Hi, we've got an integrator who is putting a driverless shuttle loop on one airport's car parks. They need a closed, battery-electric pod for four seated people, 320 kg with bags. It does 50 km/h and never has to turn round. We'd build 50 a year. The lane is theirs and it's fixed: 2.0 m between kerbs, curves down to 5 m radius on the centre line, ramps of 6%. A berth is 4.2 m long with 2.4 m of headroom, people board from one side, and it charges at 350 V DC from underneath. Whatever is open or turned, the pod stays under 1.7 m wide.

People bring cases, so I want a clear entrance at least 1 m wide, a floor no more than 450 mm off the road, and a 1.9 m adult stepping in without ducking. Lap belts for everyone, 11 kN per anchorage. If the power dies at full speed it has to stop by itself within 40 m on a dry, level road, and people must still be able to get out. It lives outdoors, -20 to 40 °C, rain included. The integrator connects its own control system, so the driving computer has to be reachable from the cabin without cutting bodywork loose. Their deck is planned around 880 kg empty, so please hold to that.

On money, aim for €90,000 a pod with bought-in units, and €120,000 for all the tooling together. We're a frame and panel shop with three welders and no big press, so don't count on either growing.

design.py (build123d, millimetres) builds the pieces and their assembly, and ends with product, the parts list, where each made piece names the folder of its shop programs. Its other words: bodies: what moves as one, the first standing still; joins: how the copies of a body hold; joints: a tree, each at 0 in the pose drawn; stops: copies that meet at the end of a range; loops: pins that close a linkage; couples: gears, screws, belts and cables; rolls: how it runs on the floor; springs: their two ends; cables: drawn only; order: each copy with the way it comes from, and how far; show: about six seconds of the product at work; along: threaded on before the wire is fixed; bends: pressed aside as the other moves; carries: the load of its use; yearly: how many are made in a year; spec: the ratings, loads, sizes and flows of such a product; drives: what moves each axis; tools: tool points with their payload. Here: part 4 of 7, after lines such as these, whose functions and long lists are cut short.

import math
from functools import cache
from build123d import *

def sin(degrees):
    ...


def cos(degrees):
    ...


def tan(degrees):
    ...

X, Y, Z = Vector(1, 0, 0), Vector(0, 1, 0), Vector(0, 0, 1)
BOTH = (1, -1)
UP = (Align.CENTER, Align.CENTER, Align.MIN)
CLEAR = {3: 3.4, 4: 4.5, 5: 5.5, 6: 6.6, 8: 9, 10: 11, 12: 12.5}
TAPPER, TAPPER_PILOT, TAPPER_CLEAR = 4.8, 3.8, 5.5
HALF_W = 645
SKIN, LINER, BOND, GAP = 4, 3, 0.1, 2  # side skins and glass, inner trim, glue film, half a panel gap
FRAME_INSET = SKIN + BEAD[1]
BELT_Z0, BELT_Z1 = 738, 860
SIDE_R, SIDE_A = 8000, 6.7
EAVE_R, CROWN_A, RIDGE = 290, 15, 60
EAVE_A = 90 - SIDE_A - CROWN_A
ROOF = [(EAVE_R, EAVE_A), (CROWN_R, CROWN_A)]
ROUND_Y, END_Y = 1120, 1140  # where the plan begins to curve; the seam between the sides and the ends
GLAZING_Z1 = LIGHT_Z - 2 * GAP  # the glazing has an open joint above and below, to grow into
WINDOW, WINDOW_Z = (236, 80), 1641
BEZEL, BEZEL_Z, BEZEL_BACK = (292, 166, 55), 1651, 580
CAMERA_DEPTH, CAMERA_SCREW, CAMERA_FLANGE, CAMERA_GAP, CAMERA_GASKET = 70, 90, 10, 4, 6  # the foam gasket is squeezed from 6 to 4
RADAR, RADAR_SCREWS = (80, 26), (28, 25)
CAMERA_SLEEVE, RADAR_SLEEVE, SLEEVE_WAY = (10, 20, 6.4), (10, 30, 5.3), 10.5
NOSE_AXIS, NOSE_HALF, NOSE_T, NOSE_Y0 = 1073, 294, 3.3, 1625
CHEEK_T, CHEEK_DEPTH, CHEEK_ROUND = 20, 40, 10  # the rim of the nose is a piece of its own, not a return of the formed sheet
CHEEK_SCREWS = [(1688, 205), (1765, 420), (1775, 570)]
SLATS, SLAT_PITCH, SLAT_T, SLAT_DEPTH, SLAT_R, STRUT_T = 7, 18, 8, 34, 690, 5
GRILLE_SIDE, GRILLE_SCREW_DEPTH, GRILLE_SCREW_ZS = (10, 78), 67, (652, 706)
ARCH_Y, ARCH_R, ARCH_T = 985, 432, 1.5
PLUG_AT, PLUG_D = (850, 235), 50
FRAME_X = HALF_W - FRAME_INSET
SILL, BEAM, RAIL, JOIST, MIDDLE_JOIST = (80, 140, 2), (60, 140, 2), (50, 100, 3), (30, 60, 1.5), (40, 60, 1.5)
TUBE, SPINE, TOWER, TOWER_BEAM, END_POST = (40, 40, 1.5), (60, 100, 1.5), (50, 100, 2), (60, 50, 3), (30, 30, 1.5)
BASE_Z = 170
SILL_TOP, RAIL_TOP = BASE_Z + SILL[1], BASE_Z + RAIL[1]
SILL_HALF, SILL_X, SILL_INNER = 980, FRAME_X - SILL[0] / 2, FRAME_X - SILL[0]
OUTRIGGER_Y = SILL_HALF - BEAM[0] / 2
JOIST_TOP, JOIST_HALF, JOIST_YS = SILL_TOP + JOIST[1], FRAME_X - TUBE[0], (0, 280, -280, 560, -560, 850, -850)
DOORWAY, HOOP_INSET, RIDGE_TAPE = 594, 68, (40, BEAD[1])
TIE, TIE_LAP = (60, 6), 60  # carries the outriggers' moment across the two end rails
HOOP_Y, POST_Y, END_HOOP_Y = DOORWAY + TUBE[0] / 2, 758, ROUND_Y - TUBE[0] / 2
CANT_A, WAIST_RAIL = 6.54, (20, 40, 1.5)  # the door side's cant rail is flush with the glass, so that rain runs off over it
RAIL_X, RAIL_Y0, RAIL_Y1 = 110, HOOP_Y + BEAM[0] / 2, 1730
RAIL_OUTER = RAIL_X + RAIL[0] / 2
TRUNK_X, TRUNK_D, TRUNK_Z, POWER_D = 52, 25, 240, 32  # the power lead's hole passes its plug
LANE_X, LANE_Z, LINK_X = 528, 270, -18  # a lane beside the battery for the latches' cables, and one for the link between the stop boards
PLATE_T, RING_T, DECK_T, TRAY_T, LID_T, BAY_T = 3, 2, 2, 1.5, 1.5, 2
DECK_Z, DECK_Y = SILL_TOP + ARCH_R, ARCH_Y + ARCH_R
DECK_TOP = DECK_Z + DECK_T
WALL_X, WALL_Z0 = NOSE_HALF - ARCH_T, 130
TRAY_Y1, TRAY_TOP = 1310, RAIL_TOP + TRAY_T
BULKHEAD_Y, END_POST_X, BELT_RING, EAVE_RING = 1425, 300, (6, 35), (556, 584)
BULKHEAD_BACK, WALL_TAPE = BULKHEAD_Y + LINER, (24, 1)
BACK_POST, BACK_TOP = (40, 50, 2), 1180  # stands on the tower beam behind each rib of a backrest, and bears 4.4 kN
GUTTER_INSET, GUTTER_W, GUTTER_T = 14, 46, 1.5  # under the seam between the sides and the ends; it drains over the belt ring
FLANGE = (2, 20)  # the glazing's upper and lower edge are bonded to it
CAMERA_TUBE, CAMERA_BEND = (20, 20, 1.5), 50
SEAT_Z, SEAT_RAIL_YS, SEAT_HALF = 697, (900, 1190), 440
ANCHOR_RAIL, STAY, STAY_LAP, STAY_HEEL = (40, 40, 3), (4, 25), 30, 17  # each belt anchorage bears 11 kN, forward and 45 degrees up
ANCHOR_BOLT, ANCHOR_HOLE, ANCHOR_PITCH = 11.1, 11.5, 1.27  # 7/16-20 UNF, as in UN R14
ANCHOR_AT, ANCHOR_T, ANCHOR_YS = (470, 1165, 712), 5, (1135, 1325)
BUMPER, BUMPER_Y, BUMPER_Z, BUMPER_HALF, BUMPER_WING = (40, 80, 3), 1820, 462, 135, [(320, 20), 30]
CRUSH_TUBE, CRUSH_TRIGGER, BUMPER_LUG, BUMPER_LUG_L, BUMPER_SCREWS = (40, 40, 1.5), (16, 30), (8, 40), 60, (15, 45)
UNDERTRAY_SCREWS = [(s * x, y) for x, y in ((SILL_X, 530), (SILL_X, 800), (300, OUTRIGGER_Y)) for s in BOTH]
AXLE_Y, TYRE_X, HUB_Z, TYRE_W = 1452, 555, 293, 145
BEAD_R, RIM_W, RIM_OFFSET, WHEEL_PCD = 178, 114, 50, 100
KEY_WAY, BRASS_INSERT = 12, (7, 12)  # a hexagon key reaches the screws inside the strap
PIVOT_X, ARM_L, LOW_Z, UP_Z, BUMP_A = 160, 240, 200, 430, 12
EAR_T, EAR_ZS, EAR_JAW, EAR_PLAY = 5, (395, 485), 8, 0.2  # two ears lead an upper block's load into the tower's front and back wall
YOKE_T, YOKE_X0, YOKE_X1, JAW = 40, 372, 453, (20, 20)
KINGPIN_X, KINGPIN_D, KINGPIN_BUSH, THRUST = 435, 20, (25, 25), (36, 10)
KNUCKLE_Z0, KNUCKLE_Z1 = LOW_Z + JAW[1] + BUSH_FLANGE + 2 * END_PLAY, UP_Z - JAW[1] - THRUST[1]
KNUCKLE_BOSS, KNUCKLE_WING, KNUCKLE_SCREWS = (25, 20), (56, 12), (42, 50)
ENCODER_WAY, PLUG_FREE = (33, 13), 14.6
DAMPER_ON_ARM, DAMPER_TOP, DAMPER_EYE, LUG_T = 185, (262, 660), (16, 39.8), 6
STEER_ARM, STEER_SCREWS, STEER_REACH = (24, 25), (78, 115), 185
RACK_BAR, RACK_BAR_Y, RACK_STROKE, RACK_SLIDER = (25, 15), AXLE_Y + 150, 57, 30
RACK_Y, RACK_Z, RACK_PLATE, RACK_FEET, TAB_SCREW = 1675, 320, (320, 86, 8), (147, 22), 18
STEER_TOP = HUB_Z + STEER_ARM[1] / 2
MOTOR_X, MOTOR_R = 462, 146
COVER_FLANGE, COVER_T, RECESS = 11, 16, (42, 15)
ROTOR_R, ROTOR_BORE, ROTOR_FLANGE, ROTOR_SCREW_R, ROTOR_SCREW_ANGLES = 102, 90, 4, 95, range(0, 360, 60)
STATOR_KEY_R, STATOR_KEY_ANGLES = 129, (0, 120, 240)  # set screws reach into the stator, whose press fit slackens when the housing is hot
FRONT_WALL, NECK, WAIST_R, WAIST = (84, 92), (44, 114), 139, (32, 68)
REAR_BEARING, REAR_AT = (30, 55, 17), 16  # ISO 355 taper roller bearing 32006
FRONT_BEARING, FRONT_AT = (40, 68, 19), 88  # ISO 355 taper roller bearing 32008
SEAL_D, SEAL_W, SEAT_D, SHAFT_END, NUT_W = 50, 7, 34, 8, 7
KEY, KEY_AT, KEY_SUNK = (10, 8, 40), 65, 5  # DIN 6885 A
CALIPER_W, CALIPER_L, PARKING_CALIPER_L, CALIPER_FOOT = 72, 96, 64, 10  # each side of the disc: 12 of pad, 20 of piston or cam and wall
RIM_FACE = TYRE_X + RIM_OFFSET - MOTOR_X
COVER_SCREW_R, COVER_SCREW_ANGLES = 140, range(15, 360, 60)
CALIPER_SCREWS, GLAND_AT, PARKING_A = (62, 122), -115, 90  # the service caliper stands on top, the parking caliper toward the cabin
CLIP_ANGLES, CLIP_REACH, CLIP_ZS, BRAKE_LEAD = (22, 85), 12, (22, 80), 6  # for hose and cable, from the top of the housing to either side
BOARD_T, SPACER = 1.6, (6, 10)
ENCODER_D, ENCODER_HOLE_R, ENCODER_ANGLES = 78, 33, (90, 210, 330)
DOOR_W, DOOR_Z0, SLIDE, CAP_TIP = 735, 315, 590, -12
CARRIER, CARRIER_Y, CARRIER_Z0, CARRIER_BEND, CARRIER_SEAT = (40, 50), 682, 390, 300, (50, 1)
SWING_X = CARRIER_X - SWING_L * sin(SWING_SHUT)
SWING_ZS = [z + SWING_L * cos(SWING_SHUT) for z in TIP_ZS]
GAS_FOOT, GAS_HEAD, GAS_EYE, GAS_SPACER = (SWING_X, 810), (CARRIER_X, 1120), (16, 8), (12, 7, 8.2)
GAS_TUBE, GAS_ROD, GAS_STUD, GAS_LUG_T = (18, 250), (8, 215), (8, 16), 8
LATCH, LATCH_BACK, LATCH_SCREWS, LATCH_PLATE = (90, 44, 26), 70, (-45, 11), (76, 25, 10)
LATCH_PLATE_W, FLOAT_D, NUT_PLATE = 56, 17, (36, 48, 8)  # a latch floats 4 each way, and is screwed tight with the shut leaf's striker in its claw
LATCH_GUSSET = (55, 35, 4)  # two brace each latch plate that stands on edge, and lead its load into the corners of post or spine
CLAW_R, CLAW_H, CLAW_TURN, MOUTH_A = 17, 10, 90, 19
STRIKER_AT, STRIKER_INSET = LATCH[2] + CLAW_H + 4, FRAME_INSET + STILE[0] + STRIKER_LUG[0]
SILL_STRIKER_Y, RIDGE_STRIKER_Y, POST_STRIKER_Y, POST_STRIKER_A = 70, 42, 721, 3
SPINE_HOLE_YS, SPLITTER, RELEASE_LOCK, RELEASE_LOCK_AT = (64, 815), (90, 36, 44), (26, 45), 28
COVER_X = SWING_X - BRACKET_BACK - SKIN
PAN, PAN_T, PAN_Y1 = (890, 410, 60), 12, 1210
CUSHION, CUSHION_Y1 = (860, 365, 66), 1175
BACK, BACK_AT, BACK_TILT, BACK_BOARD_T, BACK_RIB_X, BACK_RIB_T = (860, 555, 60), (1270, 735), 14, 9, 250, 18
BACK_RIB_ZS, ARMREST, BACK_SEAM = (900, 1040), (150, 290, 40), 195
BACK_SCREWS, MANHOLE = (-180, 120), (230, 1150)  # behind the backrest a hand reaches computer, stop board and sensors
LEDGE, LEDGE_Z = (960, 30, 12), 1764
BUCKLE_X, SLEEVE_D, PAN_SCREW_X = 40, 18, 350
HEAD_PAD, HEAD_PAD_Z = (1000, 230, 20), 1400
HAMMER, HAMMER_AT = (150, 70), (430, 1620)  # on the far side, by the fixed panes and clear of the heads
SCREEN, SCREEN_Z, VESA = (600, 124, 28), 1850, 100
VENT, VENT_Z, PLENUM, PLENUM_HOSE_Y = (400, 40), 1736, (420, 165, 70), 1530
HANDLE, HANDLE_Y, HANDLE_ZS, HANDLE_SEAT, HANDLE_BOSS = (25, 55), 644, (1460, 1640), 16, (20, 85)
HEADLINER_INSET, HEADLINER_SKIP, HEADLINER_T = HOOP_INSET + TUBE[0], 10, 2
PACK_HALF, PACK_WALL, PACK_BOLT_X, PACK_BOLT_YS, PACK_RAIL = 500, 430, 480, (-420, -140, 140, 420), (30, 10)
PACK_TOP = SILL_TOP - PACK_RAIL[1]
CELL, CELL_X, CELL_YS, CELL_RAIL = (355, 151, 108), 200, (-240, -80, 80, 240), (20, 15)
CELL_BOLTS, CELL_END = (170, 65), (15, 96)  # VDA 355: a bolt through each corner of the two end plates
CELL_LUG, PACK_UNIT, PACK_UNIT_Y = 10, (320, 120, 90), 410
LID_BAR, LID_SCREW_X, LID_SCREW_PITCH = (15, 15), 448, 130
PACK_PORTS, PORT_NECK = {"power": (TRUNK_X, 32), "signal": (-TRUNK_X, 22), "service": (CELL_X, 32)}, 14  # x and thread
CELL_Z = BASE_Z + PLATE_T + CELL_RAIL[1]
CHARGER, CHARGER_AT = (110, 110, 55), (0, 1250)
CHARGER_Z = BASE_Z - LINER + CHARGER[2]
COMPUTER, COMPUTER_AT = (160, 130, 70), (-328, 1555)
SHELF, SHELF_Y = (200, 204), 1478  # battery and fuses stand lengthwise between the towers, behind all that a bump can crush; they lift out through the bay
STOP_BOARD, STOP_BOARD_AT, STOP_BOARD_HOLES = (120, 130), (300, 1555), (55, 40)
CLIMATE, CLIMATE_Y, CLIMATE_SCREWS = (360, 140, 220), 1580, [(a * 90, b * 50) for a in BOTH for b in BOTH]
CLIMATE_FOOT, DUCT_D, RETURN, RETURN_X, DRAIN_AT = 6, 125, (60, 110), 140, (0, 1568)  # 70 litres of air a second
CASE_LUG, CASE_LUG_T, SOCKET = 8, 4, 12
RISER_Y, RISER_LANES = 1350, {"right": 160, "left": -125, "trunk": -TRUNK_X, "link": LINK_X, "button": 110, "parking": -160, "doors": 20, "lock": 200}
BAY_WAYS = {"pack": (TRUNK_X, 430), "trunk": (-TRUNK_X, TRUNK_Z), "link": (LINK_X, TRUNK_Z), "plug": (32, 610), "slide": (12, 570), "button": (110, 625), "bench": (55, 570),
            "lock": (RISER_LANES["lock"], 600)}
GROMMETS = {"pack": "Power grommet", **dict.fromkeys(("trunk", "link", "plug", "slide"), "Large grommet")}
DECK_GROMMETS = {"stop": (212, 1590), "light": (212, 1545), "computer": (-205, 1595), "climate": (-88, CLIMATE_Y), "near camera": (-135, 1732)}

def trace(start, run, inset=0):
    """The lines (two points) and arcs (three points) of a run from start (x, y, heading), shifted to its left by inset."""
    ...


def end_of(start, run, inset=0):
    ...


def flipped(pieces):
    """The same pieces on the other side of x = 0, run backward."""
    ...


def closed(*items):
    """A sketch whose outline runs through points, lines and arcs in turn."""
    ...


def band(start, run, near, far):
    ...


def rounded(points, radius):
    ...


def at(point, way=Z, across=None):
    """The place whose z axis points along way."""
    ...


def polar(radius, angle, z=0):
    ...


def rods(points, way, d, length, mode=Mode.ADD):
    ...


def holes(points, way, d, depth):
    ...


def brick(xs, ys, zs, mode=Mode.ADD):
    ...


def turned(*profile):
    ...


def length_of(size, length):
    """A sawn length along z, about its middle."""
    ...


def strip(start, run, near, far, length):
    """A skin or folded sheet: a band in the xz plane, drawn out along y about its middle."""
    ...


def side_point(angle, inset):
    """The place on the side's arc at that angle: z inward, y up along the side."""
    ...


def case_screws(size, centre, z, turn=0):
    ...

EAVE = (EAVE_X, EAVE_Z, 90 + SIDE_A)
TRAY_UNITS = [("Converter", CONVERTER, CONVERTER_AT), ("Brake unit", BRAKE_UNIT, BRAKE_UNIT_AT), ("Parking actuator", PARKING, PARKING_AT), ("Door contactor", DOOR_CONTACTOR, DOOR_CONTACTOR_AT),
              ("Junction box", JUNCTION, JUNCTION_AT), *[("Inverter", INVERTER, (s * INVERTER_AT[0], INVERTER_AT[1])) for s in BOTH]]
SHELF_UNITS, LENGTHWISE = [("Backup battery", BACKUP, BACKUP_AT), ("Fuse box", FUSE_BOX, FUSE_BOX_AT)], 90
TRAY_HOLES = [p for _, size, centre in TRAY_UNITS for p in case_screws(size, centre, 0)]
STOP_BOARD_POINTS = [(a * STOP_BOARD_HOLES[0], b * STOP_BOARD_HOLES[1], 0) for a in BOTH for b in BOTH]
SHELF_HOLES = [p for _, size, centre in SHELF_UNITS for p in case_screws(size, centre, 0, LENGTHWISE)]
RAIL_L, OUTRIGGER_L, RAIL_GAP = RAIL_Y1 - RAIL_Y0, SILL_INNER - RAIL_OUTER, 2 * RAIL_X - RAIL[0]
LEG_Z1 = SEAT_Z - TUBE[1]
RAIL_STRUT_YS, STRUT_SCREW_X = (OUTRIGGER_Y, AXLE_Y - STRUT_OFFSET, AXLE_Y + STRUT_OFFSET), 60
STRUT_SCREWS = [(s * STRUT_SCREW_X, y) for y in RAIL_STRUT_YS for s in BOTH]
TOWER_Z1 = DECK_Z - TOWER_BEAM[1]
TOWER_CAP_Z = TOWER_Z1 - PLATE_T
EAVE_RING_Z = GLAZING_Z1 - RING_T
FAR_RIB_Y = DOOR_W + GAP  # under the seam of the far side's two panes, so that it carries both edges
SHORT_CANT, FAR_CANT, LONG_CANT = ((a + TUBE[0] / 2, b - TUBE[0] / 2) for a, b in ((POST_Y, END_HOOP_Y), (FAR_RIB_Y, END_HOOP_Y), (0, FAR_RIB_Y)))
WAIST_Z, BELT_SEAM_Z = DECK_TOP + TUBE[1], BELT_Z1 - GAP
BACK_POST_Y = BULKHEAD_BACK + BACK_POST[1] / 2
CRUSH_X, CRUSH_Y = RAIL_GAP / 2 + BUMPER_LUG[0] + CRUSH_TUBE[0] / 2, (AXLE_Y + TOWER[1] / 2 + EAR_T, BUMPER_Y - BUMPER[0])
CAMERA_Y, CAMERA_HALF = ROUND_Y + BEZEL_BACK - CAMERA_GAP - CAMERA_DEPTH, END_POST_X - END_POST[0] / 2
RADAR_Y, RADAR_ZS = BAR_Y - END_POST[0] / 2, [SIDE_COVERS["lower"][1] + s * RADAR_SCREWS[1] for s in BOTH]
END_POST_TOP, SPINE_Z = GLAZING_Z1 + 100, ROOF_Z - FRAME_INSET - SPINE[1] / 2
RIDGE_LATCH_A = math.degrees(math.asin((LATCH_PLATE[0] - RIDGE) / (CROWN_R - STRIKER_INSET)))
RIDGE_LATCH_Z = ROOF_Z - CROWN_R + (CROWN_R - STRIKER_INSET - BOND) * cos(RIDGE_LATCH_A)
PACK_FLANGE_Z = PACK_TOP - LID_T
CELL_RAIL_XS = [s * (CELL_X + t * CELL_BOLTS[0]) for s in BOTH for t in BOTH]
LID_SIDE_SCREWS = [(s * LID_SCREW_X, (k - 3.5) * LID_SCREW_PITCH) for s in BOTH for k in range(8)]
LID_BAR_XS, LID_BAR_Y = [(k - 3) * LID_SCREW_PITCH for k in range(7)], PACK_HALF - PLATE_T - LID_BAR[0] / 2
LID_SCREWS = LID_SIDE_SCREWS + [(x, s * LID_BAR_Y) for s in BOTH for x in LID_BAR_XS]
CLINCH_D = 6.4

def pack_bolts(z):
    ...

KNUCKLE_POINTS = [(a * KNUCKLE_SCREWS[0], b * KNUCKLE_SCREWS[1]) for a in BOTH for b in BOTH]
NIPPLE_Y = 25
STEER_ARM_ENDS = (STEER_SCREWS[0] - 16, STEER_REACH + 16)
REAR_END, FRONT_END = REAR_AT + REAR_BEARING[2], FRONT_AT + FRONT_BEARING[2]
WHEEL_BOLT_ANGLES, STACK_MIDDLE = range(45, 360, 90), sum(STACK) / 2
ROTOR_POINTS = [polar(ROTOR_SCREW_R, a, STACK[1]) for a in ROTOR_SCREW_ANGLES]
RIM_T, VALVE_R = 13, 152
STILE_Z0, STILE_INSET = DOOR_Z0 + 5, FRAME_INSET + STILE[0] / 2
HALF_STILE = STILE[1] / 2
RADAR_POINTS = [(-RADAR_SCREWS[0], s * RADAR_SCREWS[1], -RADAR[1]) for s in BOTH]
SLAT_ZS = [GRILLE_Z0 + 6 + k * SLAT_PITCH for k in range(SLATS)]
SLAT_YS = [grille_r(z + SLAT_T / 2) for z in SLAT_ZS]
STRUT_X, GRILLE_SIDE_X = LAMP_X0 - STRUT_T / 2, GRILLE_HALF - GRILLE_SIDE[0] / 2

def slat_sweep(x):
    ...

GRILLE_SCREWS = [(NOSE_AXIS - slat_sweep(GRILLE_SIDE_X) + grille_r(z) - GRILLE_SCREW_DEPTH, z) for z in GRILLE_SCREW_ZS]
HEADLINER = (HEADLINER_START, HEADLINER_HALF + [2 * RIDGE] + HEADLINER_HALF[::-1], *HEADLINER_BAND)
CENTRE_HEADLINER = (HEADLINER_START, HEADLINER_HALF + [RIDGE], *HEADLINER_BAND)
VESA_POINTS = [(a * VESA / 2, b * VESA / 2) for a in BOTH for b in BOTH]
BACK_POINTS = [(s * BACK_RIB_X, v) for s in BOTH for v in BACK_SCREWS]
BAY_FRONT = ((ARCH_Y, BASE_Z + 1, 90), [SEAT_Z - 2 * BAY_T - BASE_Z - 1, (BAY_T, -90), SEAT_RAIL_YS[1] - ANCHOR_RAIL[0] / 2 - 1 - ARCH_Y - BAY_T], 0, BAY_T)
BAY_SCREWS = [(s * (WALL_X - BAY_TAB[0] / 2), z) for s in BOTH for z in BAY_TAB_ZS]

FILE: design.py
def make_bay_front():
    """Its tongue reaches down between the end rails"""
    with BuildPart() as part:
        extrude(Plane.YZ * band(*BAY_FRONT), WALL_X - 0.5, both=True)
        for s in BOTH:
            brick((s * (RAIL_GAP / 2 - 1), s * WALL_X), (0, DECK_Y), (0, RAIL_TOP + 1), Mode.SUBTRACT)
        for way, (x, z) in BAY_WAYS.items():
            holes([(x, ARCH_Y, z)], -Y, POWER_D if way == "pack" else TRUNK_D, BAY_T)
        holes([(x, ARCH_Y, z) for x, z in BAY_SCREWS], -Y, CLEAR[5], BAY_T)
    return part.part


def make_seat_pan():
    with BuildPart() as part:
        with BuildSketch():
            RectangleRounded(*PAN, align=(Align.CENTER, Align.MAX))
        extrude(amount=PAN_T)
        holes([(s * BUCKLE_X, SEAT_RAIL_YS[1] - PAN_Y1, 0) for s in BOTH], Z, SLEEVE_D + 0.5, PAN_T)
        holes([(s * PAN_SCREW_X, SEAT_RAIL_YS[0] - PAN_Y1, 0) for s in BOTH], Z, TAPPER_CLEAR, PAN_T)
    return part.part


def pad(size):
    """A moulded pad, flat on z = 0, with draft and a round top edge."""
    with BuildPart() as part:
        with BuildSketch():
            RectangleRounded(size[0], size[1], 60)
        extrude(amount=size[2], taper=3)
        fillet(part.edges().group_by(Axis.Z)[-1], 28)
    return part.part


def make_cushion():
    return pad(CUSHION)


def make_backrest():
    with BuildPart() as part:
        add(pad(BACK))
        for grow, mode in ((0, Mode.SUBTRACT), (-12, Mode.ADD)):  # the groove round the armrest
            with BuildSketch(Plane.XY.offset(BACK[2] - 3)), Locations((0, -10)):
                RectangleRounded(ARMREST[0] + 2 * grow, ARMREST[1] + 2 * grow, ARMREST[2] + grow)
            extrude(amount=3, taper=-10 if mode == Mode.SUBTRACT else 10, mode=mode)
        with BuildSketch(Plane.XY.offset(BACK[2] - 3)), Locations((0, BACK_SEAM)):  # the seam across its top
            SlotOverall(BACK[0] - 100, 8)
        extrude(amount=3, taper=-10, mode=Mode.SUBTRACT)
    return part.part


def make_back_board():
    with BuildPart() as part:
        with BuildSketch():
            RectangleRounded(*BACK[:2], 60)
        extrude(amount=BACK_BOARD_T)
        holes([(u, v, 0) for u, v in BACK_POINTS], Z, TAPPER_CLEAR, BACK_BOARD_T)
    return part.part


def make_back_rib():
    """Sketched in y and z"""
    def behind(z):
        return (BACK_AT[0] + BACK_BOARD_T / cos(BACK_TILT) + (z - BACK_AT[1]) * tan(BACK_TILT), z)
    low, high = DECK_TOP + 15, BACK_TOP
    with BuildPart() as part:
        extrude(rounded([behind(low), (BULKHEAD_Y, low), (BULKHEAD_Y, high), behind(high)], 3), BACK_RIB_T)
        holes([(BULKHEAD_Y, z, BACK_RIB_T / 2) for z in BACK_RIB_ZS], -X, TAPPER_PILOT, 22)
        levels = [BACK_AT[1] + (BACK[1] / 2 + v) * cos(BACK_TILT) - BACK_BOARD_T * sin(BACK_TILT) for v in BACK_SCREWS]
        holes([(*behind(z), BACK_RIB_T / 2) for z in levels], polar(1, -BACK_TILT), TAPPER_PILOT, 25)
    return part.part


def make_head_pad():
    with BuildPart() as part:
        with BuildSketch():
            RectangleRounded(*HEAD_PAD[:2], 30)
        extrude(amount=HEAD_PAD[2])
    return part.part


def make_emergency_hammer():
    """In its holder, which stands on z = 0; the handle lies along y."""
    length, width = HAMMER
    with BuildPart() as part:
        with BuildSketch():
            RectangleRounded(40, 110, 8)
        extrude(amount=12)
        rods([(0, -length / 2, 20)], Y, 24, length)
        rods([(-width / 2, length / 2 - 15, 20)], X, 18, width)
    return part.part


def make_bulkhead():
    """The cabin's end wall, sketched in x and z, with steps for the two rings and an opening for the harness and for service."""
    top = trace(end_of(EAVE, [(EAVE_R, 45)]), [(EAVE_R, EAVE_A - 45), ROOF[1]], HEADLINER_INSET)
    half = [[MANHOLE], [(MANHOLE[0], DECK_TOP)], [(525, DECK_TOP)], [(525, BELT_Z1 + 5)], [(570, BELT_Z1 + 5), (555, 1320), (490, EAVE_RING_Z - 5)], [(425, EAVE_RING_Z - 5)], *top]
    with BuildPart() as part:
        extrude(closed(*half, *flipped(half)), LINER)
        holes([(x, SCREEN_Z + y, 0) for x, y in VESA_POINTS], Z, CLEAR[4], LINER)
        holes([(s * BACK_RIB_X, z, 0) for s in BOTH for z in BACK_RIB_ZS], Z, TAPPER_CLEAR, LINER)
        holes([(0, SCREEN_Z, 0)], Z, 24, LINER)
        with BuildSketch(), Locations((0, VENT_Z)):
            RectangleRounded(VENT[0] + 0.6, VENT[1] + 0.6, 8)
        extrude(amount=LINER, mode=Mode.SUBTRACT)
    return part.part


def make_wall_tape():
    return length_of(WALL_TAPE, END_POST_TOP - DECK_TOP)


def make_ledge():
    """Runs across the bulkhead under the screen; its back edge is y = 0."""
    with BuildPart() as part:
        with BuildSketch() as sketch:
            Rectangle(*LEDGE[:2], align=(Align.CENTER, Align.MAX))
            fillet(sketch.vertices().group_by(Axis.Y)[0], LEDGE[2])
        extrude(amount=SKIN)
    return part.part


def make_headliner():
    return strip(*HEADLINER, BULKHEAD_Y - DOORWAY)


def make_centre_headliner():
    return strip(*CENTRE_HEADLINER, 2 * (DOORWAY - GAP))


def make_screen():
    """VESA 100 on its back, z = 0."""
    with BuildPart() as part:
        with BuildSketch():
            RectangleRounded(*SCREEN[:2], 10)
        extrude(amount=SCREEN[2])
        brick((10 - SCREEN[0] / 2, SCREEN[0] / 2 - 10), (10 - SCREEN[1] / 2, SCREEN[1] / 2 - 10), (SCREEN[2] - 1, SCREEN[2]), Mode.SUBTRACT)
        holes([(x, y, 0) for x, y in VESA_POINTS], Z, 4, 10)
    return part.part


def make_air_vent():
    """A slot outlet on its plenum, whose flange lies behind the bulkhead on z = 0; the hose comes from below."""
    (w, d, h), spigot = PLENUM, (0, -PLENUM[2] / 2, BULKHEAD_BACK - PLENUM_HOSE_Y)
    with BuildPart() as part:
        brick((-w / 2, w / 2), (-h / 2, h / 2), (-d, 0))
        with BuildSketch():
            RectangleRounded(*VENT, 8)
        extrude(amount=LINER)
        rods([spigot], -Y, DUCT_D, 25)
        brick((2 - w / 2, w / 2 - 2), (2 - h / 2, h / 2 - 2), (2 - d, -2), Mode.SUBTRACT)
        holes([Vector(spigot) + Y * 2], -Y, DUCT_D - 4, 27)
        with GridLocations(0, 12, 1, 3):
            Box(VENT[0] - 12, 10.5, 4 * SKIN, mode=Mode.SUBTRACT)
    return part.part


def make_buckle():
    with BuildPart() as part:
        brick((-15, 36), (-15, 15), (0, 4))
        brick((26, 36), (-10, 10), (0, 55))
        brick((14, 56), (-12, 8), (55, 105))
        holes([(0, 0, 0)], Z, ANCHOR_HOLE, 4)
    return part.part


def make_belt_reel():
    """The belt is wound in, with its tongue on top. Its bolt is the z axis, and x points forward."""
    with BuildPart() as part:
        brick((-15, 30), (-15, 15), (0, 4))
        with BuildSketch(), Locations((60, 0)):
            RectangleRounded(75, 70, 15)
        extrude(amount=56)
        brick((59, 61), (-60, 60), (5, 51))
        holes([(0, 0, 0)], Z, ANCHOR_HOLE, 4)
    return part.part


def make_stop_board():
    with BuildPart() as part:
        Box(*STOP_BOARD, BOARD_T, align=UP)
        holes(STOP_BOARD_POINTS, Z, 3.2, BOARD_T)
    return part.part


def make_climate_unit():
    """Hangs under the deck, z = 0; its two condenser fans face the grille."""
    w, d, h = CLIMATE
    with BuildPart() as part:
        brick((-w / 2, w / 2), (-d / 2, d / 2), (-h, -CLIMATE_FOOT))
        rods([(x, y, 0) for x, y in CLIMATE_SCREWS], -Z, 18, CLIMATE_FOOT)
        rods([(0, 0, 0)], -Z, DUCT_D + 10, CLIMATE_FOOT)
        holes([(0, 0, 0)], -Z, DUCT_D, CLIMATE_FOOT)
        for grow, mode in ((8, Mode.ADD), (0, Mode.SUBTRACT)):
            with BuildSketch(), GridLocations(2 * RETURN_X, 0, 2, 1):
                RectangleRounded(RETURN[0] + grow, RETURN[1] + grow, 10)
            extrude(amount=-CLIMATE_FOOT, mode=mode)
        holes([(x, y, 0) for x, y in CLIMATE_SCREWS], -Z, 6, 14)
        holes([(s * 88, d / 2, -h / 2) for s in BOTH], -Y, 160, 20)
        rods([(s * 88, d / 2 - 20, -h / 2) for s in BOTH], Y, 60, 14)
        with Locations((0, d / 2 - 1, -h / 2)), Locations(*[(0, 0, 10 * k) for k in range(-7, 8)]):  # the fans' guard
            Box(w, 2, 2)
    return part.part


# ======================================================================== fasteners
# Every machine screw has a pre-applied patch (DIN 267-28), which locks it and seals its thread. The frame's threads are masked,
# so each metal case is bonded to the frame by its own screws.
HEADS = {"ISO4762": {5: (8.5, 5), 6: (10, 6), 8: (13, 8), 10: (16, 10), 4: (7, 4)}, "ISO7380": {3: (5.7, 1.65), 4: (7.6, 2.2)}, "TAPPING": {TAPPER: (9.1, 4)}}
ACROSS_FLATS = {5: 9, 10: 16, 12: 18, ANCHOR_BOLT: 17.5}
HEX_SOCKET = {3: 2, 4: 3, 5: 4, 6: 5, 8: 6, 10: 8, TAPPER: 3}


def hexagon(across, z, height, mode=Mode.ADD):
    with BuildSketch(Plane.XY.offset(z)) as sketch:
        RegularPolygon(across / 2, 6, major_radius=False)
    extrude(sketch.sketch, height, mode=mode)


def make_screw(standard, d, length):
    with BuildPart() as part:
        rods([(0, 0, 0)], -Z, d, length)
        if standard == "ISO4017":
            hexagon(ACROSS_FLATS[d], 0, 7.5)
        elif standard == "ISO4026":
            hexagon(d / 2, -d / 2, d / 2, Mode.SUBTRACT)
        else:
            across, height = HEADS[standard][d]
            Cylinder(across / 2, height, align=UP)
            hexagon(HEX_SOCKET[d], height / 2, height, Mode.SUBTRACT)
    return part.part


def make_shoulder_screw(d, length, thread, thread_l, head):
    """ISO 7379; head is (diameter, height)."""
    with BuildPart() as part:
        Cylinder(head[0] / 2, head[1], align=UP)
        rods([(0, 0, 0)], -Z, d, length)
        rods([(0, 0, -length)], -Z, thread, thread_l)
        hexagon(d / 2, head[1] / 2, head[1], Mode.SUBTRACT)
    return part.part


def make_clinch_nut():
    return turned((2.5, -0.9), (CLINCH_D / 2, -0.9), (CLINCH_D / 2, 0), (4.35, 0), (4.35, 2), (2.5, 2))


def make_brass_insert():
    return turned((3, -BRASS_INSERT[1]), (BRASS_INSERT[0] / 2, -BRASS_INSERT[1]), (BRASS_INSERT[0] / 2, 0), (3, 0))


def make_nut(d, height, collar=0):
    with BuildPart() as part:
        hexagon(ACROSS_FLATS[d], 0, height)
        if collar:
            rods([(0, 0, height)], Z, 1.3 * d, collar)
        holes([(0, 0, 0)], Z, d, height + collar)
    return part.part


def make_round(d, length, bore=0):
    return turned((bore / 2, 0), (d / 2, 0), (d / 2, length), (bore / 2, length))


# ======================================================================== where each copy stands, what holds it, and how it gets there
PLACES, BODIES, JOINS, ORDER = {}, {"chassis": []}, [], []
JOINTS, LOOPS, STOPS, COUPLES, SPRINGS, BENDS, DRIVES, WHEELS, LATCHES, GROUPS = ([] for _ in range(10))
HOME = Location()


def short(vector):
    return [round(v, 4) + 0 for v in vector]


class Bench:
    """Puts copies together in one frame of coordinates, on one body, as steps of one list."""

    def __init__(self, frame=HOME, body="chassis", steps=ORDER):
        self.frame, self.body, self.steps = frame, body, steps

    def on(self, place=HOME, body=None):
        return Bench(self.frame * place, body or self.body, self.steps)

    def aside(self, place=HOME, body=None):
        return Bench(self.frame * place, body or self.body, [])

    def point(self, *p):
        return short((self.frame * Pos(*p)).position)

    def way(self, v):
        return short((self.frame * Pos(v)).position - self.frame.position)

    def copy(self, piece, place=HOME, body=None, **joins):
        PLACES.setdefault(piece, []).append(self.frame * place)
        name = f"{piece}-{len(PLACES[piece])}"
        BODIES.setdefault(body or self.body, []).append(name)
        JOINS.extend([name, other, kind] for kind, others in joins.items() for other in ([others] if isinstance(others, str) else others))
        return name

    def step(self, names, way=None, travel=0, **more):
        if not self.steps:
            self.steps.append({"put": names})
        elif isinstance(way, list):
            self.steps.append({"put": names, "path": [self.way(move) for move in way], **more})
        else:
            self.steps.append({"put": names, "from": self.way(way.normalized()), "travel": travel})
        return names

    def put(self, piece, place=HOME, way=None, travel=0, body=None, **joins):
        return self.step([self.copy(piece, place, body, **joins)], way, travel)[0]

    def each(self, piece, places, way, travel, body=None, **joins):
        return self.step([self.copy(piece, place, body, **joins) for place in places], way, travel)

    def pour(self, piece, place, *members):
        """A bead of adhesive, laid on the members that it will hold a skin to."""
        name = self.copy(piece, place, glue=members)
        self.steps.append({"put": [name], "in_place": "poured"})
        return name

    def screws(self, piece, points, way, body=None, path=None):
        return self.each(piece, [at(p, way) for p in points], path or way, float(piece.split("x")[-1]) + 20, body)

    def take(self, other, name, way, travel=0, **more):
        GROUPS.append(name)
        name = f"{name} {GROUPS.count(name)}"
        self.steps.append({"group": name, "steps": other.steps})
        self.step(["@" + name], way, travel, **more)

    def joint(self, name, kind, on, moves, p, axis, **more):
        JOINTS.append({"name": name, "type": kind, "on": on, "moves": moves, "at": self.point(*p), "axis": self.way(axis), **more})
        return name

    def loop(self, a, b, p, axis, **more):
        LOOPS.append({"between": [a, b], "at": self.point(*p), "axis": self.way(axis), **more})


POD = Bench()
ENDS = {"rear": POD, "front": POD.on(Rot(0, 0, 180))}
TURN = Rot(0, 0, 180)
HANDS = {1: "right", -1: "left"}


def along(x, y, z):
    return at((x, y, z), Y, -X)


def across(x, y, z, s=1):
    return at((x, y, z), s * X, s * Y)


def facing(y):
    """For pieces sketched in x and z, whose back lies at y."""
    return at((0, y, 0), -Y, X)


def side_rail(angle, inset):
    """For a straight length along y that lies flat under the side's skin."""
    return side_point(angle, inset) * at((0, 0, 0), X, Z)


def middle(pair):
    return sum(pair) / 2


def corner_of(end, s):
    return end.on(Pos(0, AXLE_Y, 0) * (HOME if s > 0 else TURN))


def corner_name(end_name, s):
    return f"{end_name} {HANDS[-s if end_name == 'rear' else s]}"


def latch_places(s):
    """Where each latch stands, and the way from its striker to the member of the leaf that carries it."""
    post, outward = side_point(POST_STRIKER_A, STRIKER_INSET).position, Vector(cos(POST_STRIKER_A), 0, sin(POST_STRIKER_A))
    return {"sill": (at((HALF_W - STRIKER_INSET, s * (SILL_STRIKER_Y - STRIKER_AT), STILE_Z0 + HALF_STILE), s * Y, X), X),
            "ridge": (at((LATCH_PLATE[0], s * (RIDGE_STRIKER_Y + STRIKER_AT), RIDGE_LATCH_Z), -s * Y, X), Vector(sin(RIDGE_LATCH_A), 0, cos(RIDGE_LATCH_A))),
            "post": (at((post.X, s * (POST_STRIKER_Y + STRIKER_AT), post.Z), -s * Y, outward), outward)}


def grommet(way):
    return GROMMETS.get(way, "Grommet")


def weld_frame():
    """Returns the members that other pieces are fixed to, by (piece, end, side)."""
    f = {}
    beam_z, first = BASE_Z + SILL[1] / 2, POD.put("Cross beam", across(0, HOOP_Y, BASE_Z + SILL[1] / 2))
    sills = {s: POD.put("Sill", along(s * SILL_X, 0, beam_z), s * X, 100, weld=first) for s in BOTH}
    beams = {"rear": first, "front": POD.put("Cross beam", TURN * across(0, HOOP_Y, beam_z), Z, 200, weld=sills.values())}
    joists = [POD.put("Joist" if y else "Middle joist", across(0, y, SILL_TOP + JOIST[1] / 2), Z, 100, weld=sills.values()) for y in JOIST_YS]
    for s in BOTH:
        POD.put("Battery rail", along(s * PACK_BOLT_X, 0, SILL_TOP - PACK_RAIL[1] / 2), -Z, 150, weld=joists[:3])
    for name, end in ENDS.items():
        rails, towers, tower_half = {}, [], TOWER[1] / 2 + EAR_T / 2
        for s in BOTH:
            rails[s] = end.put("End rail", along(s * RAIL_X, RAIL_Y0 + RAIL_L / 2, BASE_Z + RAIL[1] / 2), Y, 400, weld=beams[name])
            sill = sills[s if name == "rear" else -s]
            f["outrigger", name, s] = end.put("Outrigger", across(s * (RAIL_OUTER + OUTRIGGER_L / 2), OUTRIGGER_Y, beam_z, s), Z, 200, weld=[rails[s], sill])
            end.put("Outrigger cap", across(s * RAIL_OUTER, OUTRIGGER_Y, (RAIL_TOP + SILL_TOP) / 2, -s), Z, 50, weld=[f["outrigger", name, s], rails[s]])
        for piece, y, spots in (("Nose shelf", SHELF_Y, SHELF_HOLES), ("Tray", ARCH_Y, TRAY_HOLES)):
            f[piece, name] = end.put(piece, Pos(0, y, RAIL_TOP), Z, 100, weld=rails.values())
            end.each("Weld nut M5", [at((u, v, RAIL_TOP), -Z) for u, v, _ in spots], -Z, 150, weld=f[piece, name])
        for s in BOTH:
            towers.append(end.put("Tower", Pos(s * RAIL_X, AXLE_Y, (RAIL_TOP + TOWER_CAP_Z) / 2), Z, 50, weld=rails[s]))
            doubler = end.put("Rail doubler", across(s * RAIL_OUTER, AXLE_Y, 0, s), s * X, 60, weld=rails[s])
            ears = [end.put("Pivot ear", at((0, AXLE_Y + t * tower_half + s * EAR_T / 2, 0), -s * Y, s * X), t * Y, 60, weld=towers[-1]) for t in BOTH]
            for z, members in ((LOW_Z, doubler), (UP_Z, ears)):
                end.put("Pivot block", at((s * PIVOT_X, AXLE_Y, z), -s * Y, s * X), s * X, 60, weld=members)
            end.put("Bumper lug", at((s * (RAIL_GAP + BUMPER_LUG[0]) / 2, CRUSH_Y[0], BUMPER_Z), Y, X), Y, 100, weld=ears[0])
        end.put("Rail tie", across(0, OUTRIGGER_Y, SILL_TOP + TIE[1] / 2), Z, 50, weld=[f["outrigger", name, s] for s in BOTH])
        end.each("Rail strut", [across(0, y, BASE_Z + TIE[1] / 2) for y in RAIL_STRUT_YS], -Z, 50, weld=rails.values())
        end.put("Charger bar", across(*CHARGER_AT, CHARGER_Z + TIE[1] / 2), -Z, 100, weld=rails.values())
        caps = [end.put("Tower cap", Pos(s * RAIL_X, AXLE_Y, TOWER_CAP_Z), Z, 50, weld=tower) for s, tower in zip(BOTH, towers)]
        tower_beam = end.put("Tower beam", across(0, AXLE_Y, DECK_Z - TOWER_BEAM[1] / 2), Z, 50, weld=caps)
        end.each("Damper lug", [Pos(s * DAMPER_TOP[0], 0, DAMPER_TOP[1]) * facing(AXLE_Y + t * (YOKE_T + LUG_T) / 2 + LUG_T / 2) for s in BOTH for t in BOTH], -Z, 50, weld=tower_beam)
        end.put("Rack plate", Pos(0, RACK_Y, RAIL_TOP), Z, 50, weld=rails.values())
        legs = end.each("Seat leg", [Pos(s * RAIL_X, SEAT_RAIL_YS[0], (RAIL_TOP + LEG_Z1) / 2) for s in BOTH], Z, 150)
        JOINS.extend([leg, rails[s], "weld"] for leg, s in zip(legs, BOTH))
        f["seat", name] = [end.put("Front seat rail", across(0, SEAT_RAIL_YS[0], SEAT_Z - TUBE[1] / 2), Z, 50, weld=legs)]
        walls = {s: end.put("Wheel wall", across(s * (WALL_X + ARCH_T / 2) - ARCH_T / 2, 0, 0), s * X, 400, weld=[f["Tray", name], tower_beam]) for s in BOTH}
        f["walls", name] = walls
        f["seat", name].append(end.put("Rear seat rail", across(0, SEAT_RAIL_YS[1], SEAT_Z - ANCHOR_RAIL[1] / 2), Z, 100, weld=walls.values()))
        arches = [end.put(f"Wheel arch {HANDS[s]}", HOME, s * X, 400, weld=walls[s]) for s in BOTH]
        for s, tower, wheel_arch in zip(BOTH, towers, arches):
            f["stay", name, s] = end.put("Seat stay", across(s * (RAIL_GAP - STAY[0]) / 2 - STAY[0] / 2, 0, 0), -s * X, 50, weld=[f["seat", name][1], tower])
            end.put("Anchor nut", at((s * BUCKLE_X, SEAT_RAIL_YS[1], SEAT_Z - ANCHOR_RAIL[1]), -Z), -Z, 50, weld=f["seat", name][1])
            anchor = end.put("Belt anchor", across(s * (ANCHOR_AT[0] + ANCHOR_T / 2) - ANCHOR_T / 2, 0, 0), Z, 100, weld=wheel_arch)
            end.put("Anchor nut", at((s * ANCHOR_AT[0], *ANCHOR_AT[1:]), -s * X), -s * X, 50, weld=anchor)
            end.each("Bay tab", [Pos(x, 0, z) * facing(ARCH_Y + PLATE_T) for x, z in BAY_SCREWS if s * x > 0], -Y, 50, weld=walls[s])
        deck = end.put("Deck", Pos(0, ROUND_Y, DECK_Z), Z, 50, weld=[tower_beam, *walls.values(), *arches])
        end.each("Weld nut M5", [at(p, -Z) for p in case_screws(COMPUTER, COMPUTER_AT, DECK_Z)], -Z, 40, weld=deck)
        f["belt", name] = end.put("Belt rail", at((0, ROUND_Y, DECK_TOP + TUBE[1] / 2), Y, Vector(end.way(X))), Z, 50, weld=deck)
        f["hoop", name] = end.put("End hoop", Pos(0, END_HOOP_Y, 0), Z, 50, weld=f["belt", name])
        f["posts", name] = end.each("End post", [at((s * END_POST_X, RADAR_Y, (DECK_TOP + END_POST_TOP) / 2), Z, s * X) for s in BOTH], Z, 50, weld=deck)
        backs = end.each("Back post", [Pos(s * BACK_RIB_X, BACK_POST_Y, (DECK_Z + BACK_TOP) / 2) for s in BOTH], Z, 50, weld=[tower_beam, deck])
        for piece, z, more in (("Belt ring", BELT_Z1 - RING_T, backs), ("Eave ring", EAVE_RING_Z, [])):
            f[piece, name] = end.put(piece, Pos(0, ROUND_Y, z), Z, GLAZING_Z1 + 150 - z, weld=[f["hoop", name], *f["posts", name], *more])
        f["gutter", name] = end.put("Gutter", Pos(0, ROUND_Y + GUTTER_W / 2, 0), Z, 1300, weld=[f["hoop", name], f["Belt ring", name]])
        f["flanges", name] = [end.put(piece, at((0, ROUND_Y, z), Y, X), Y, 750, weld=f[ring, name])
                              for piece, z, ring in (("Belt flange", BELT_Z1 + FLANGE[1] / 2, "Belt ring"), ("Eave flange", EAVE_RING_Z - FLANGE[1] / 2, "Eave ring"))]
        end.put("Camera bracket", at((0, 0, WINDOW_Z), Y, X), Y, 450, weld=f["posts", name])
    spine = POD.put("Spine", along(-SPINE[0] / 2, 0, SPINE_Z), Z, 150, weld=[f["hoop", name] for name in ENDS])
    f["spine"], f["sills"], f["joists"] = spine, sills, joists
    f["rib", 0] = POD.put("Far rib", TURN, -X, 700, weld=[sills[-1], spine])
    for name, s in zip(ENDS, BOTH):
        f["rib", s] = POD.put("Far rib", Pos(0, s * FAR_RIB_Y, 0) * TURN, -X, 700, weld=[sills[-1], spine, f["belt", name]])
        f["door hoop", s] = POD.put("Door hoop", Pos(0, s * HOOP_Y, 0), X, 700, weld=[sills[1], beams[name], spine])
        f["door post", s] = POD.put("Door post", Pos(0, s * POST_Y, 0), X, 100, weld=[sills[1], f["belt", name]])
        cant, far_cant = (side_rail(a, FRAME_INSET + TUBE[0] / 2) for a in (CANT_A, SIDE_A))
        waist = along(FRAME_X - WAIST_RAIL[0] / 2, 0, BELT_SEAM_Z)
        for side, post, span, pieces in ((1, f["door post", s], SHORT_CANT, (("Short cant rail", cant), ("Waist rail", waist))),
                                         (-1, f["rib", s], FAR_CANT, (("Far cant rail", TURN * far_cant), ("Far waist rail", TURN * waist)))):
            f["cant", s, side], f["waist", s, side] = (POD.put(piece, Pos(0, s * middle(span), 0) * place, side * X, 100, weld=[post, f["hoop", name]]) for piece, place in pieces)
        f["far rails", s] = [POD.put("Long cant rail", Pos(0, s * middle(LONG_CANT), 0) * TURN * place, -X, 100, weld=[f["rib", 0], f["rib", s]])
                             for place in (far_cant, along(FRAME_X - TUBE[0] / 2, 0, JOIST_TOP - TUBE[1] / 2))]
        f["brackets", s] = POD.each("Swing bracket", [at((SWING_X, s * CARRIER_Y, z), s * Y, X) for z in SWING_ZS], -X, 150, weld=f["door hoop", s])
        POD.put("Gas spring lug", Pos(GAS_FOOT[0], 0, GAS_FOOT[1]) * facing(s * (DOORWAY + TUBE[0] - GAS_LUG_T / 2) + GAS_LUG_T / 2), -X, 150, weld=f["door hoop", s])
        POD.each("Handle boss", [across(COVER_X + SKIN, s * HANDLE_Y, z) for z in HANDLE_ZS], -X, 150, weld=f["door hoop", s])
        for (place, _), member, way in zip(latch_places(s).values(), (joists[0], spine, f["door post", s]), (Z, X, -X)):
            plate = POD.put("Latch plate", place * Pos(0, 0, -LATCH_PLATE[2]), way, 150, weld=member)
            if way.X:
                foot, thickness = -LATCH_PLATE[0] if member == spine else LATCH_PLATE[1] - BOND, LATCH_GUSSET[2]
                edges = [at((foot, (t * (LATCH_PLATE_W + thickness) + way.X * thickness) / 2, 0), -way.X * Y, way) for t in BOTH]
                POD.on(place).each("Latch gusset", edges, way, 150, weld=[plate, member])
    return f

def fit_battery():
    for end, door in zip(ENDS.values(), BOTH):
        for t in BOTH:
            for way, x, z in (("pack", TRUNK_X, TRUNK_Z), ("trunk", -TRUNK_X, TRUNK_Z), ("plug", door * LANE_X, LANE_Z), ("button", -door * LANE_X, LANE_Z)):
                end.put(grommet(way), at((x, HOOP_Y + t * (BEAM[0] / 2 - BEAM[2]), z), t * Y), [t * Y * 20, -Z * 150])
    pack = POD.aside()
    tray = pack.put("Battery tray", Pos(0, 0, BASE_Z))
    rails = pack.each("Module rail", [along(x, 0, CELL_Z - CELL_RAIL[1] / 2) for x in CELL_RAIL_XS], Z, 130, weld=tray)
    for end in (pack, pack.on(TURN)):
        wall = end.put("Battery end", Pos(0, 0, BASE_Z + PLATE_T) * facing(PACK_HALF), Z, 130, weld=[tray, *rails])
        end.put("Lid bar", across(0, LID_BAR_Y, PACK_FLANGE_Z - LID_BAR[1] / 2), Z, 30, weld=[tray, wall])
    pack.each("Clinch nut M5", [at((x, y, PACK_FLANGE_Z - PLATE_T), -Z) for x, y in LID_SIDE_SCREWS], -Z, 130, press=tray)
    for end, service in ((pack, "Service plug"), (pack.on(TURN), "Pack vent")):
        for piece, (x, thread) in zip(("Power socket", "Signal socket", service), PACK_PORTS.values()):
            end.put(piece, at((x, PACK_HALF, TRUNK_Z), Y, X), Y, 40)
            end.put("Button nut" if thread == 22 else "Port nut", at((x, PACK_HALF - PLATE_T, TRUNK_Z), -Y), [-Y * 50, Z * 100])
    modules, units = [(s * CELL_X, y) for s in BOTH for y in CELL_YS], [(s * CELL_X, t * PACK_UNIT_Y) for t in BOTH for s in BOTH]
    for piece, spots in (("Battery module", modules), ("Contactor unit", units[::3]), ("Cell monitor", units[1:3])):
        pack.each(piece, [Pos(x, y, CELL_Z) for x, y in spots], Z, 130)
    pack.screws("Screw M6x110", [(x + a * CELL_BOLTS[0], y + b * CELL_BOLTS[1], CELL_Z + CELL_END[1]) for x, y in modules for a in BOTH for b in BOTH], Z)
    pack.screws("Screw M6x20", [(x + a * CELL_BOLTS[0], y, CELL_Z + 8) for x, y in units for a in BOTH], Z, path=[Z * 130])
    pack.put("Battery lid", Pos(0, 0, PACK_FLANGE_Z), Z, 30)
    pack.screws("Screw M5x10", [(x, y, PACK_TOP) for x, y in LID_SCREWS], Z)
    POD.take(pack, "battery", -Z, 160)
    POD.screws("Screw M8x16", pack_bolts(PACK_FLANGE_Z - PLATE_T), -Z)


def fit_latches(name, s):
    POD.each("Spine grommet", [across(-SPINE[2], s * y, RIDGE_LATCH_Z) for y in SPINE_HOLE_YS], X, 100)
    for (spot, (place, _)), way in zip(latch_places(s).items(), (Z, X, -X)):
        seat, claw = POD.on(place), f"{name} {spot} claw"
        behind = LATCH_PLATE[2] + NUT_PLATE[2] + (MIDDLE_JOIST[2] if spot == "sill" else 0)
        POD.put("Nut plate", place * Pos(LATCH_SCREWS[0], 0, -behind), X if spot == "sill" else way, 150)
        unit = POD.step([POD.copy("Latch", place), POD.copy("Latch claw", at(place.position, Plane(place).z_dir, (cos(MOUTH_A), 0, sin(MOUTH_A))), claw)], way, 150)
        seat.screws("Screw M8x45", [(LATCH_SCREWS[0], t * LATCH_SCREWS[1], LATCH[2]) for t in BOTH], Z)
        LATCHES.append(seat.joint(f"{name} {spot} latch", "hinge", "chassis", claw, (0, 0, LATCH[2]), Z, range=[0, CLAW_TURN]))
        DRIVES.append({"joint": LATCHES[-1], "by": unit, "rated": 5, "peak": 10, "speed": 180})
    POD.put("Release knob", across(HALF_W, s * PLUG_AT[0], PLUG_AT[1]), X, 120)
    POD.put("Button nut", across(SILL_INNER, s * PLUG_AT[0], PLUG_AT[1], -1), [-X * 30, -Z * 120])


def fit_equipment(name, end, f):
    """Steering rack, power units and boards of one end."""
    rack = end.aside(Pos(0, RACK_Y, RACK_Z))
    body, tab, bar = f"{name} rack", STEER_TOP - RACK_Z, RACK_BAR_Y - RACK_Y
    unit = rack.step([rack.copy("Rack housing"), rack.copy("Rack slider", body=body)])
    rack.put("Rack bar", across(0, bar, tab - RACK_BAR[1] / 2), -Z, 60, body)
    rack.screws("Screw M10x30", [(s * TAB_SCREW, bar, tab + 16) for s in BOTH], Z, body)
    end.take(rack, "steering rack", Y, 320)
    end.screws("Screw M8x20", [(a * RACK_FEET[0], RACK_Y + b * RACK_FEET[1], RAIL_TOP + RACK_PLATE[2] + 12) for a in BOTH for b in BOTH], Z)
    # An open leaf stands beside the fairing, so a door opens only at a standstill with the rack in its middle, and the pod moves off only with
    # its latches shut. Once it rolls nothing takes its steering away: a latch that reports open then only calls for a steered stop. The rack's
    # stops keep the fairings off the nose.
    steer = rack.joint(f"{name} steering", "slide", "chassis", body, (0, 0, 0), X, range=[-RACK_STROKE, RACK_STROKE], after={f"{name} door slide": -SLIDE})
    STOPS.extend({"joint": steer, "at": s * RACK_STROKE, "between": unit} for s in BOTH)
    DRIVES.append({"joint": steer, "by": unit, "rated": 4000, "peak": 6000, "speed": 110, "brake": True})
    for units, turn, lift in ((TRAY_UNITS, 0, 180), (SHELF_UNITS, LENGTHWISE, 110)):
        for piece, size, (x, y) in units:
            end.put(piece, Pos(x, y, TRAY_TOP) * Rot(0, 0, turn), [Z * lift, Vector(-x / 10, middle(SEAT_RAIL_YS) - y, 0), Z * (700 - lift), -Y * 700, X * 1100])
            end.screws("Screw M5x10", case_screws(size, (x, y), TRAY_TOP + CASE_LUG_T, turn), Z, path=[Z * 150, -Y * 400, Z * 550] if turn else [Z * 700])
    for s, wall in f["walls", name].items():
        end.put("Edge trim", across(s * (WALL_X + ARCH_T / 2) - ARCH_T / 2, 0, 0), [(Y - Z) * 10, s * X * 400], glue=wall)
    end.put("Bay front", HOME, [Z * 560, -Y * 1000, Vector(end.way(X)) * 1200])
    end.screws("Screw M5x10", [(x, ARCH_Y - BAY_T, z) for x, z in BAY_SCREWS], -Y, path=[-Y * 600])
    for way, (x, z) in BAY_WAYS.items():
        end.put(grommet(way), Pos(x, 0, z) * facing(ARCH_Y), [-Y * 130, -Z * 150] if z < SILL_TOP else [-Y * 30, Z * 400])
    bay = end.aside(Pos(0, 0, TOWER_Z1))
    bay.put("Bay cover", glue=[f["stay", name, s] for s in BOTH])
    for way, x in RISER_LANES.items():
        bay.put("Large grommet" if way == "trunk" else "Grommet", Pos(x, RISER_Y, 0), Z, 20)
    end.take(bay, "bay cover", [Z * 10, -Y * 20, Z * 150, -Y * 1290, Vector(end.way(X)) * 1200])
    end.put("Charging socket", at((*CHARGER_AT, CHARGER_Z), -Z, X), -Z, 100)
    end.screws("Screw M5x10", case_screws(CHARGER, CHARGER_AT, CHARGER_Z - CASE_LUG_T), -Z, path=[-Z * 100])
    end.put("Climate unit", Pos(0, CLIMATE_Y, DECK_Z), Y, 360)
    end.screws("Screw M6x14", [(x, CLIMATE_Y + y, DECK_TOP) for x, y in CLIMATE_SCREWS], Z, path=[Z * 250])
    end.each("Grommet", [Pos(x, y, DECK_Z) for x, y in DECK_GROMMETS.values()], Z, 250)
    bumper = end.aside(Pos(0, 0, BUMPER_Z))
    beam = bumper.put("Bumper beam", at((0, 0, 0), Y, X))
    bumper.each("Crush tube", [at((s * CRUSH_X, CRUSH_Y[0], 0), Y, s * X) for s in BOTH], -Y, 50, weld=beam)
    end.take(bumper, "bumper", Y, 350)
    for s in BOTH:
        end.screws("Screw M6x14", [(s * (CRUSH_X - CRUSH_TUBE[0] / 2 + CRUSH_TUBE[2]), CRUSH_Y[0] + y, BUMPER_Z) for y in BUMPER_SCREWS], s * X, path=[s * X * 250])
    end.put("Computer", Pos(*COMPUTER_AT, DECK_TOP), [Z * 8, Y * (CLIMATE_Y - COMPUTER_AT[1]), Z * 400])
    end.screws("Screw M5x12", case_screws(COMPUTER, COMPUTER_AT, DECK_TOP + CASE_LUG_T), Z, path=[Z * 250])
    board = end.on(Pos(*STOP_BOARD_AT, DECK_TOP))
    board.each("Spacer", [Pos(p) for p in STOP_BOARD_POINTS], Z, 250)
    board.put("Stop board", Pos(0, 0, SPACER[1]), Z, 250)
    board.screws("Screw M3x16", [(x, y, SPACER[1] + BOARD_T) for x, y, _ in STOP_BOARD_POINTS], Z, path=[Z * 250])
    window = ROUND_Y + BEZEL_BACK - CAMERA_GAP
    camera = end.put("Camera unit", at((0, window, WINDOW_Z), Y, X), Y, 250)
    seats = [Vector(s * CAMERA_SCREW, CAMERA_Y - CAMERA_TUBE[2], WINDOW_Z) for s in BOTH]
    end.each("Camera sleeve", [at(p, -Y) for p in seats], -Y, 40)
    end.screws("Screw M6x30", [p - Y * CAMERA_SLEEVE[1] for p in seats], -Y)
    end.put("Camera gasket", at((0, window, WINDOW_Z), Y, X), Y, 200, glue=camera)
    for s in BOTH:
        radar = end.on(at((s * (END_POST_X + END_POST[0] / 2 + RADAR[1]), RADAR_Y + RADAR_SCREWS[0], middle(RADAR_ZS)), s * X, Y))
        radar.put("Radar", HOME, Z, 350)
        seats = [Vector(p) - Z * END_POST[2] for p in RADAR_POINTS]
        radar.each("Radar sleeve", [at(p, -Z) for p in seats], -Z, 130)
        radar.screws("Screw M5x40", [p - Z * RADAR_SLEEVE[1] for p in seats], -Z, path=[-Z * 130])
    end.put("Undertray", Pos(0, 0, BASE_Z - LINER), -Z, 100)
    end.screws("Tapping screw 4.8x13", [(x, y, BASE_Z - LINER) for x, y in UNDERTRAY_SCREWS], -Z)
    end.screws("Button screw M4x8", [(x, y, BASE_Z - LINER) for x, y in STRUT_SCREWS], -Z)


def fit_nose(end):
    nose = end.aside()
    axis = Pos(0, NOSE_AXIS, 0)
    first = nose.put("Nose cheek right", across(NOSE_HALF, 0, 0))
    bands = [nose.put(piece, axis, Y, 300, glue=first) for piece in ("Nose chin", "Nose brow")]
    last = nose.put("Nose cheek left", across(-NOSE_HALF, 0, 0, -1), -X, 50, glue=bands)
    nose.put("Nose hatch", axis, Y, 300, glue=nose.pour("Hatch bead", axis, first, last, *bands))
    end.take(nose, "nose", Y, 300)
    for s in BOTH:
        end.screws("Tapping screw 4.8x16", [(s * (NOSE_HALF + CHEEK_T / 2), y, z) for y, z in CHEEK_SCREWS], s * X)
    grille = end.aside(axis)
    strut = grille.put("Grille strut", across(-STRUT_T / 2, 0, 0))
    slats = [grille.put("Short slat" if k == 1 else "Grille slat", Pos(0, y, z), Y, 100, glue=strut) for k, (y, z) in enumerate(zip(SLAT_YS, SLAT_ZS))]
    for s in BOTH:
        for piece, x, thickness in (("Grille strut", STRUT_X, STRUT_T), ("Grille side", GRILLE_SIDE_X, GRILLE_SIDE[0])):
            grille.put(piece, across(s * x - thickness / 2, -slat_sweep(x), 0), -Y, 100, glue=slats[0::3])
        for piece in ("Lamp", "Marker"):
            grille.put(f"{piece} {HANDS[s]}", HOME, Y, 120, glue=slats[0])
    grille.put("Near camera", Pos(0, SLAT_YS[-2], SLAT_ZS[-2] + SLAT_T), Y, 30, glue=slats[-2])
    end.take(grille, "grille", Y, 250)
    for s in BOTH:
        end.screws("Tapping screw 4.8x13", [(s * NOSE_HALF, y, z) for y, z in GRILLE_SCREWS], s * X)


def build_motor(bench, hand, wheel):
    """The wheel motor with its brake and wheel, in the motor's own coordinates."""
    housing = bench.put("Motor housing")
    stator = bench.put("Stator", HOME, -Z, 100, press=housing)
    for a in STATOR_KEY_ANGLES:
        bench.screws("Set screw M8x10", [polar(WAIST_R, a, STACK_MIDDLE)], Vector(polar(1, a)))
    front = [bench.copy("Outer bearing cup", Pos(0, 0, FRONT_AT), press=housing), bench.copy("Outer bearing cone", Pos(0, 0, FRONT_AT), wheel)]
    bench.step(front, Z, 40)
    bench.put("Shaft seal", Pos(0, 0, FRONT_END), Z, 20, press=housing)
    shaft = bench.put("Hub shaft", HOME, Z, 120, wheel, press=front[1])
    bench.put("Key", Pos(SEAT_D / 2 - KEY_SUNK, 0, KEY_AT), [X * 8, -Z * 90], body=wheel)
    spider = bench.aside(body=wheel)
    spider.put("Rotor hub")
    rotor = spider.put("Rotor", HOME, -Z, 60)
    spider.screws("Screw M5x12", [(x, y, z + ROTOR_FLANGE) for x, y, z in ROTOR_POINTS], Z)
    bench.take(spider, "rotor", -Z, 100)
    bench.put("Setting ring", Pos(0, 0, REAR_END), -Z, 60, wheel)
    bench.put("O-ring", Pos(0, 0, COVER_FLANGE + 0.85), -Z, 30)
    lid = bench.on(HOME if hand > 0 else TURN)
    cover = lid.put("Motor cover", HOME, -Z, 50)
    lid.screws("Screw M6x25", [polar(COVER_SCREW_R, a) for a in COVER_SCREW_ANGLES], -Z)
    seat = at((0, 0, REAR_END), -Z, X)
    bench.step([bench.copy("Inner bearing cup", seat, press=cover), bench.copy("Inner bearing cone", seat, wheel, press=shaft)], -Z, 45)
    bench.put("Lock nut", Pos(0, 0, REAR_AT - NUT_W), -Z, 30, wheel)
    holder = bench.put("Magnet holder", Pos(0, 0, SHAFT_END), -Z, 30, wheel, glue=shaft)
    bench.put("Magnet", Pos(0, 0, SHAFT_END), -Z, 20, wheel, glue=holder)
    board_z = RECESS[1] - SPACER[1] - BOARD_T
    lid.each("Spacer", [Pos(polar(ENCODER_HOLE_R, a, board_z + BOARD_T)) for a in ENCODER_ANGLES], -Z, 25)
    lid.put("Encoder board", Pos(0, 0, board_z), -Z, 20)
    lid.screws("Screw M3x20", [polar(ENCODER_HOLE_R, a, board_z) for a in ENCODER_ANGLES], -Z)
    lid.put("Gland", at((GLAND_AT, 0, 0), -Z), -Z, 30)
    boss = bench.aside()
    block = boss.put("Knuckle")
    for piece, z, way in (("Kingpin bush", KNUCKLE_Z0, Y), ("Kingpin sleeve", KNUCKLE_Z1, -Y)):
        boss.put(piece, at((0, z - HUB_Z, KINGPIN_X - MOTOR_X), way), -way, 40, press=block)
    boss.put("Grease nipple", at((KNUCKLE_BOSS[0], NIPPLE_Y, KINGPIN_X - MOTOR_X), X), X, 50)
    for piece, s in (("Lead seal", -hand), ("Blank plug", hand)):
        boss.put(piece, Pos(s * ENCODER_WAY[0], 0, -KNUCKLE_WING[1]), -Z, 50, press=block)
    bench.take(boss, "knuckle", -Z, 40)
    bench.screws("Screw M10x25", [(x, y, -KNUCKLE_WING[1]) for x, y in KNUCKLE_POINTS], -Z)
    lid.put("Steering arm", at((middle(STEER_ARM_ENDS), 0, -STEER_ARM[0] / 2), X, Z), -Z, 60)
    lid.screws("Screw M10x40", [(u, 0, -STEER_ARM[0]) for u in STEER_SCREWS], -Z)
    for a in [90 + hand * angle for angle in CLIP_ANGLES]:
        bench.each("Lead clip", [at(polar(MOTOR_R, a, z), polar(1, a), polar(hand, a + 90)) for z in CLIP_ZS], Vector(polar(1, a)), 30)
        bench.screws("Screw M5x8", [polar(MOTOR_R + 1, a, z) for z in CLIP_ZS], Vector(polar(1, a)))
    bench.put("Brake disc", HOME, Z, 60, wheel)
    for piece, angle in (("Caliper", 0), ("Parking caliper", hand * PARKING_A)):
        seat = bench.on(Rot(0, 0, angle))
        seat.put(piece, HOME, Y, 80)
        seat.screws("Screw M8x25", [(s * CALIPER_SCREWS[0], CALIPER_SCREWS[1], FRONT_WALL[1] + CALIPER_FOOT) for s in BOTH], Z)
    tyre = bench.step([bench.copy("Rim", body=wheel), bench.copy("Tyre", body=wheel)], Z, 160)[1]
    bench.screws("Wheel bolt M12x22", [polar(WHEEL_PCD / 2, a, RIM_FACE + RIM_T) for a in WHEEL_BOLT_ANGLES], Z, wheel)
    return stator, rotor, tyre
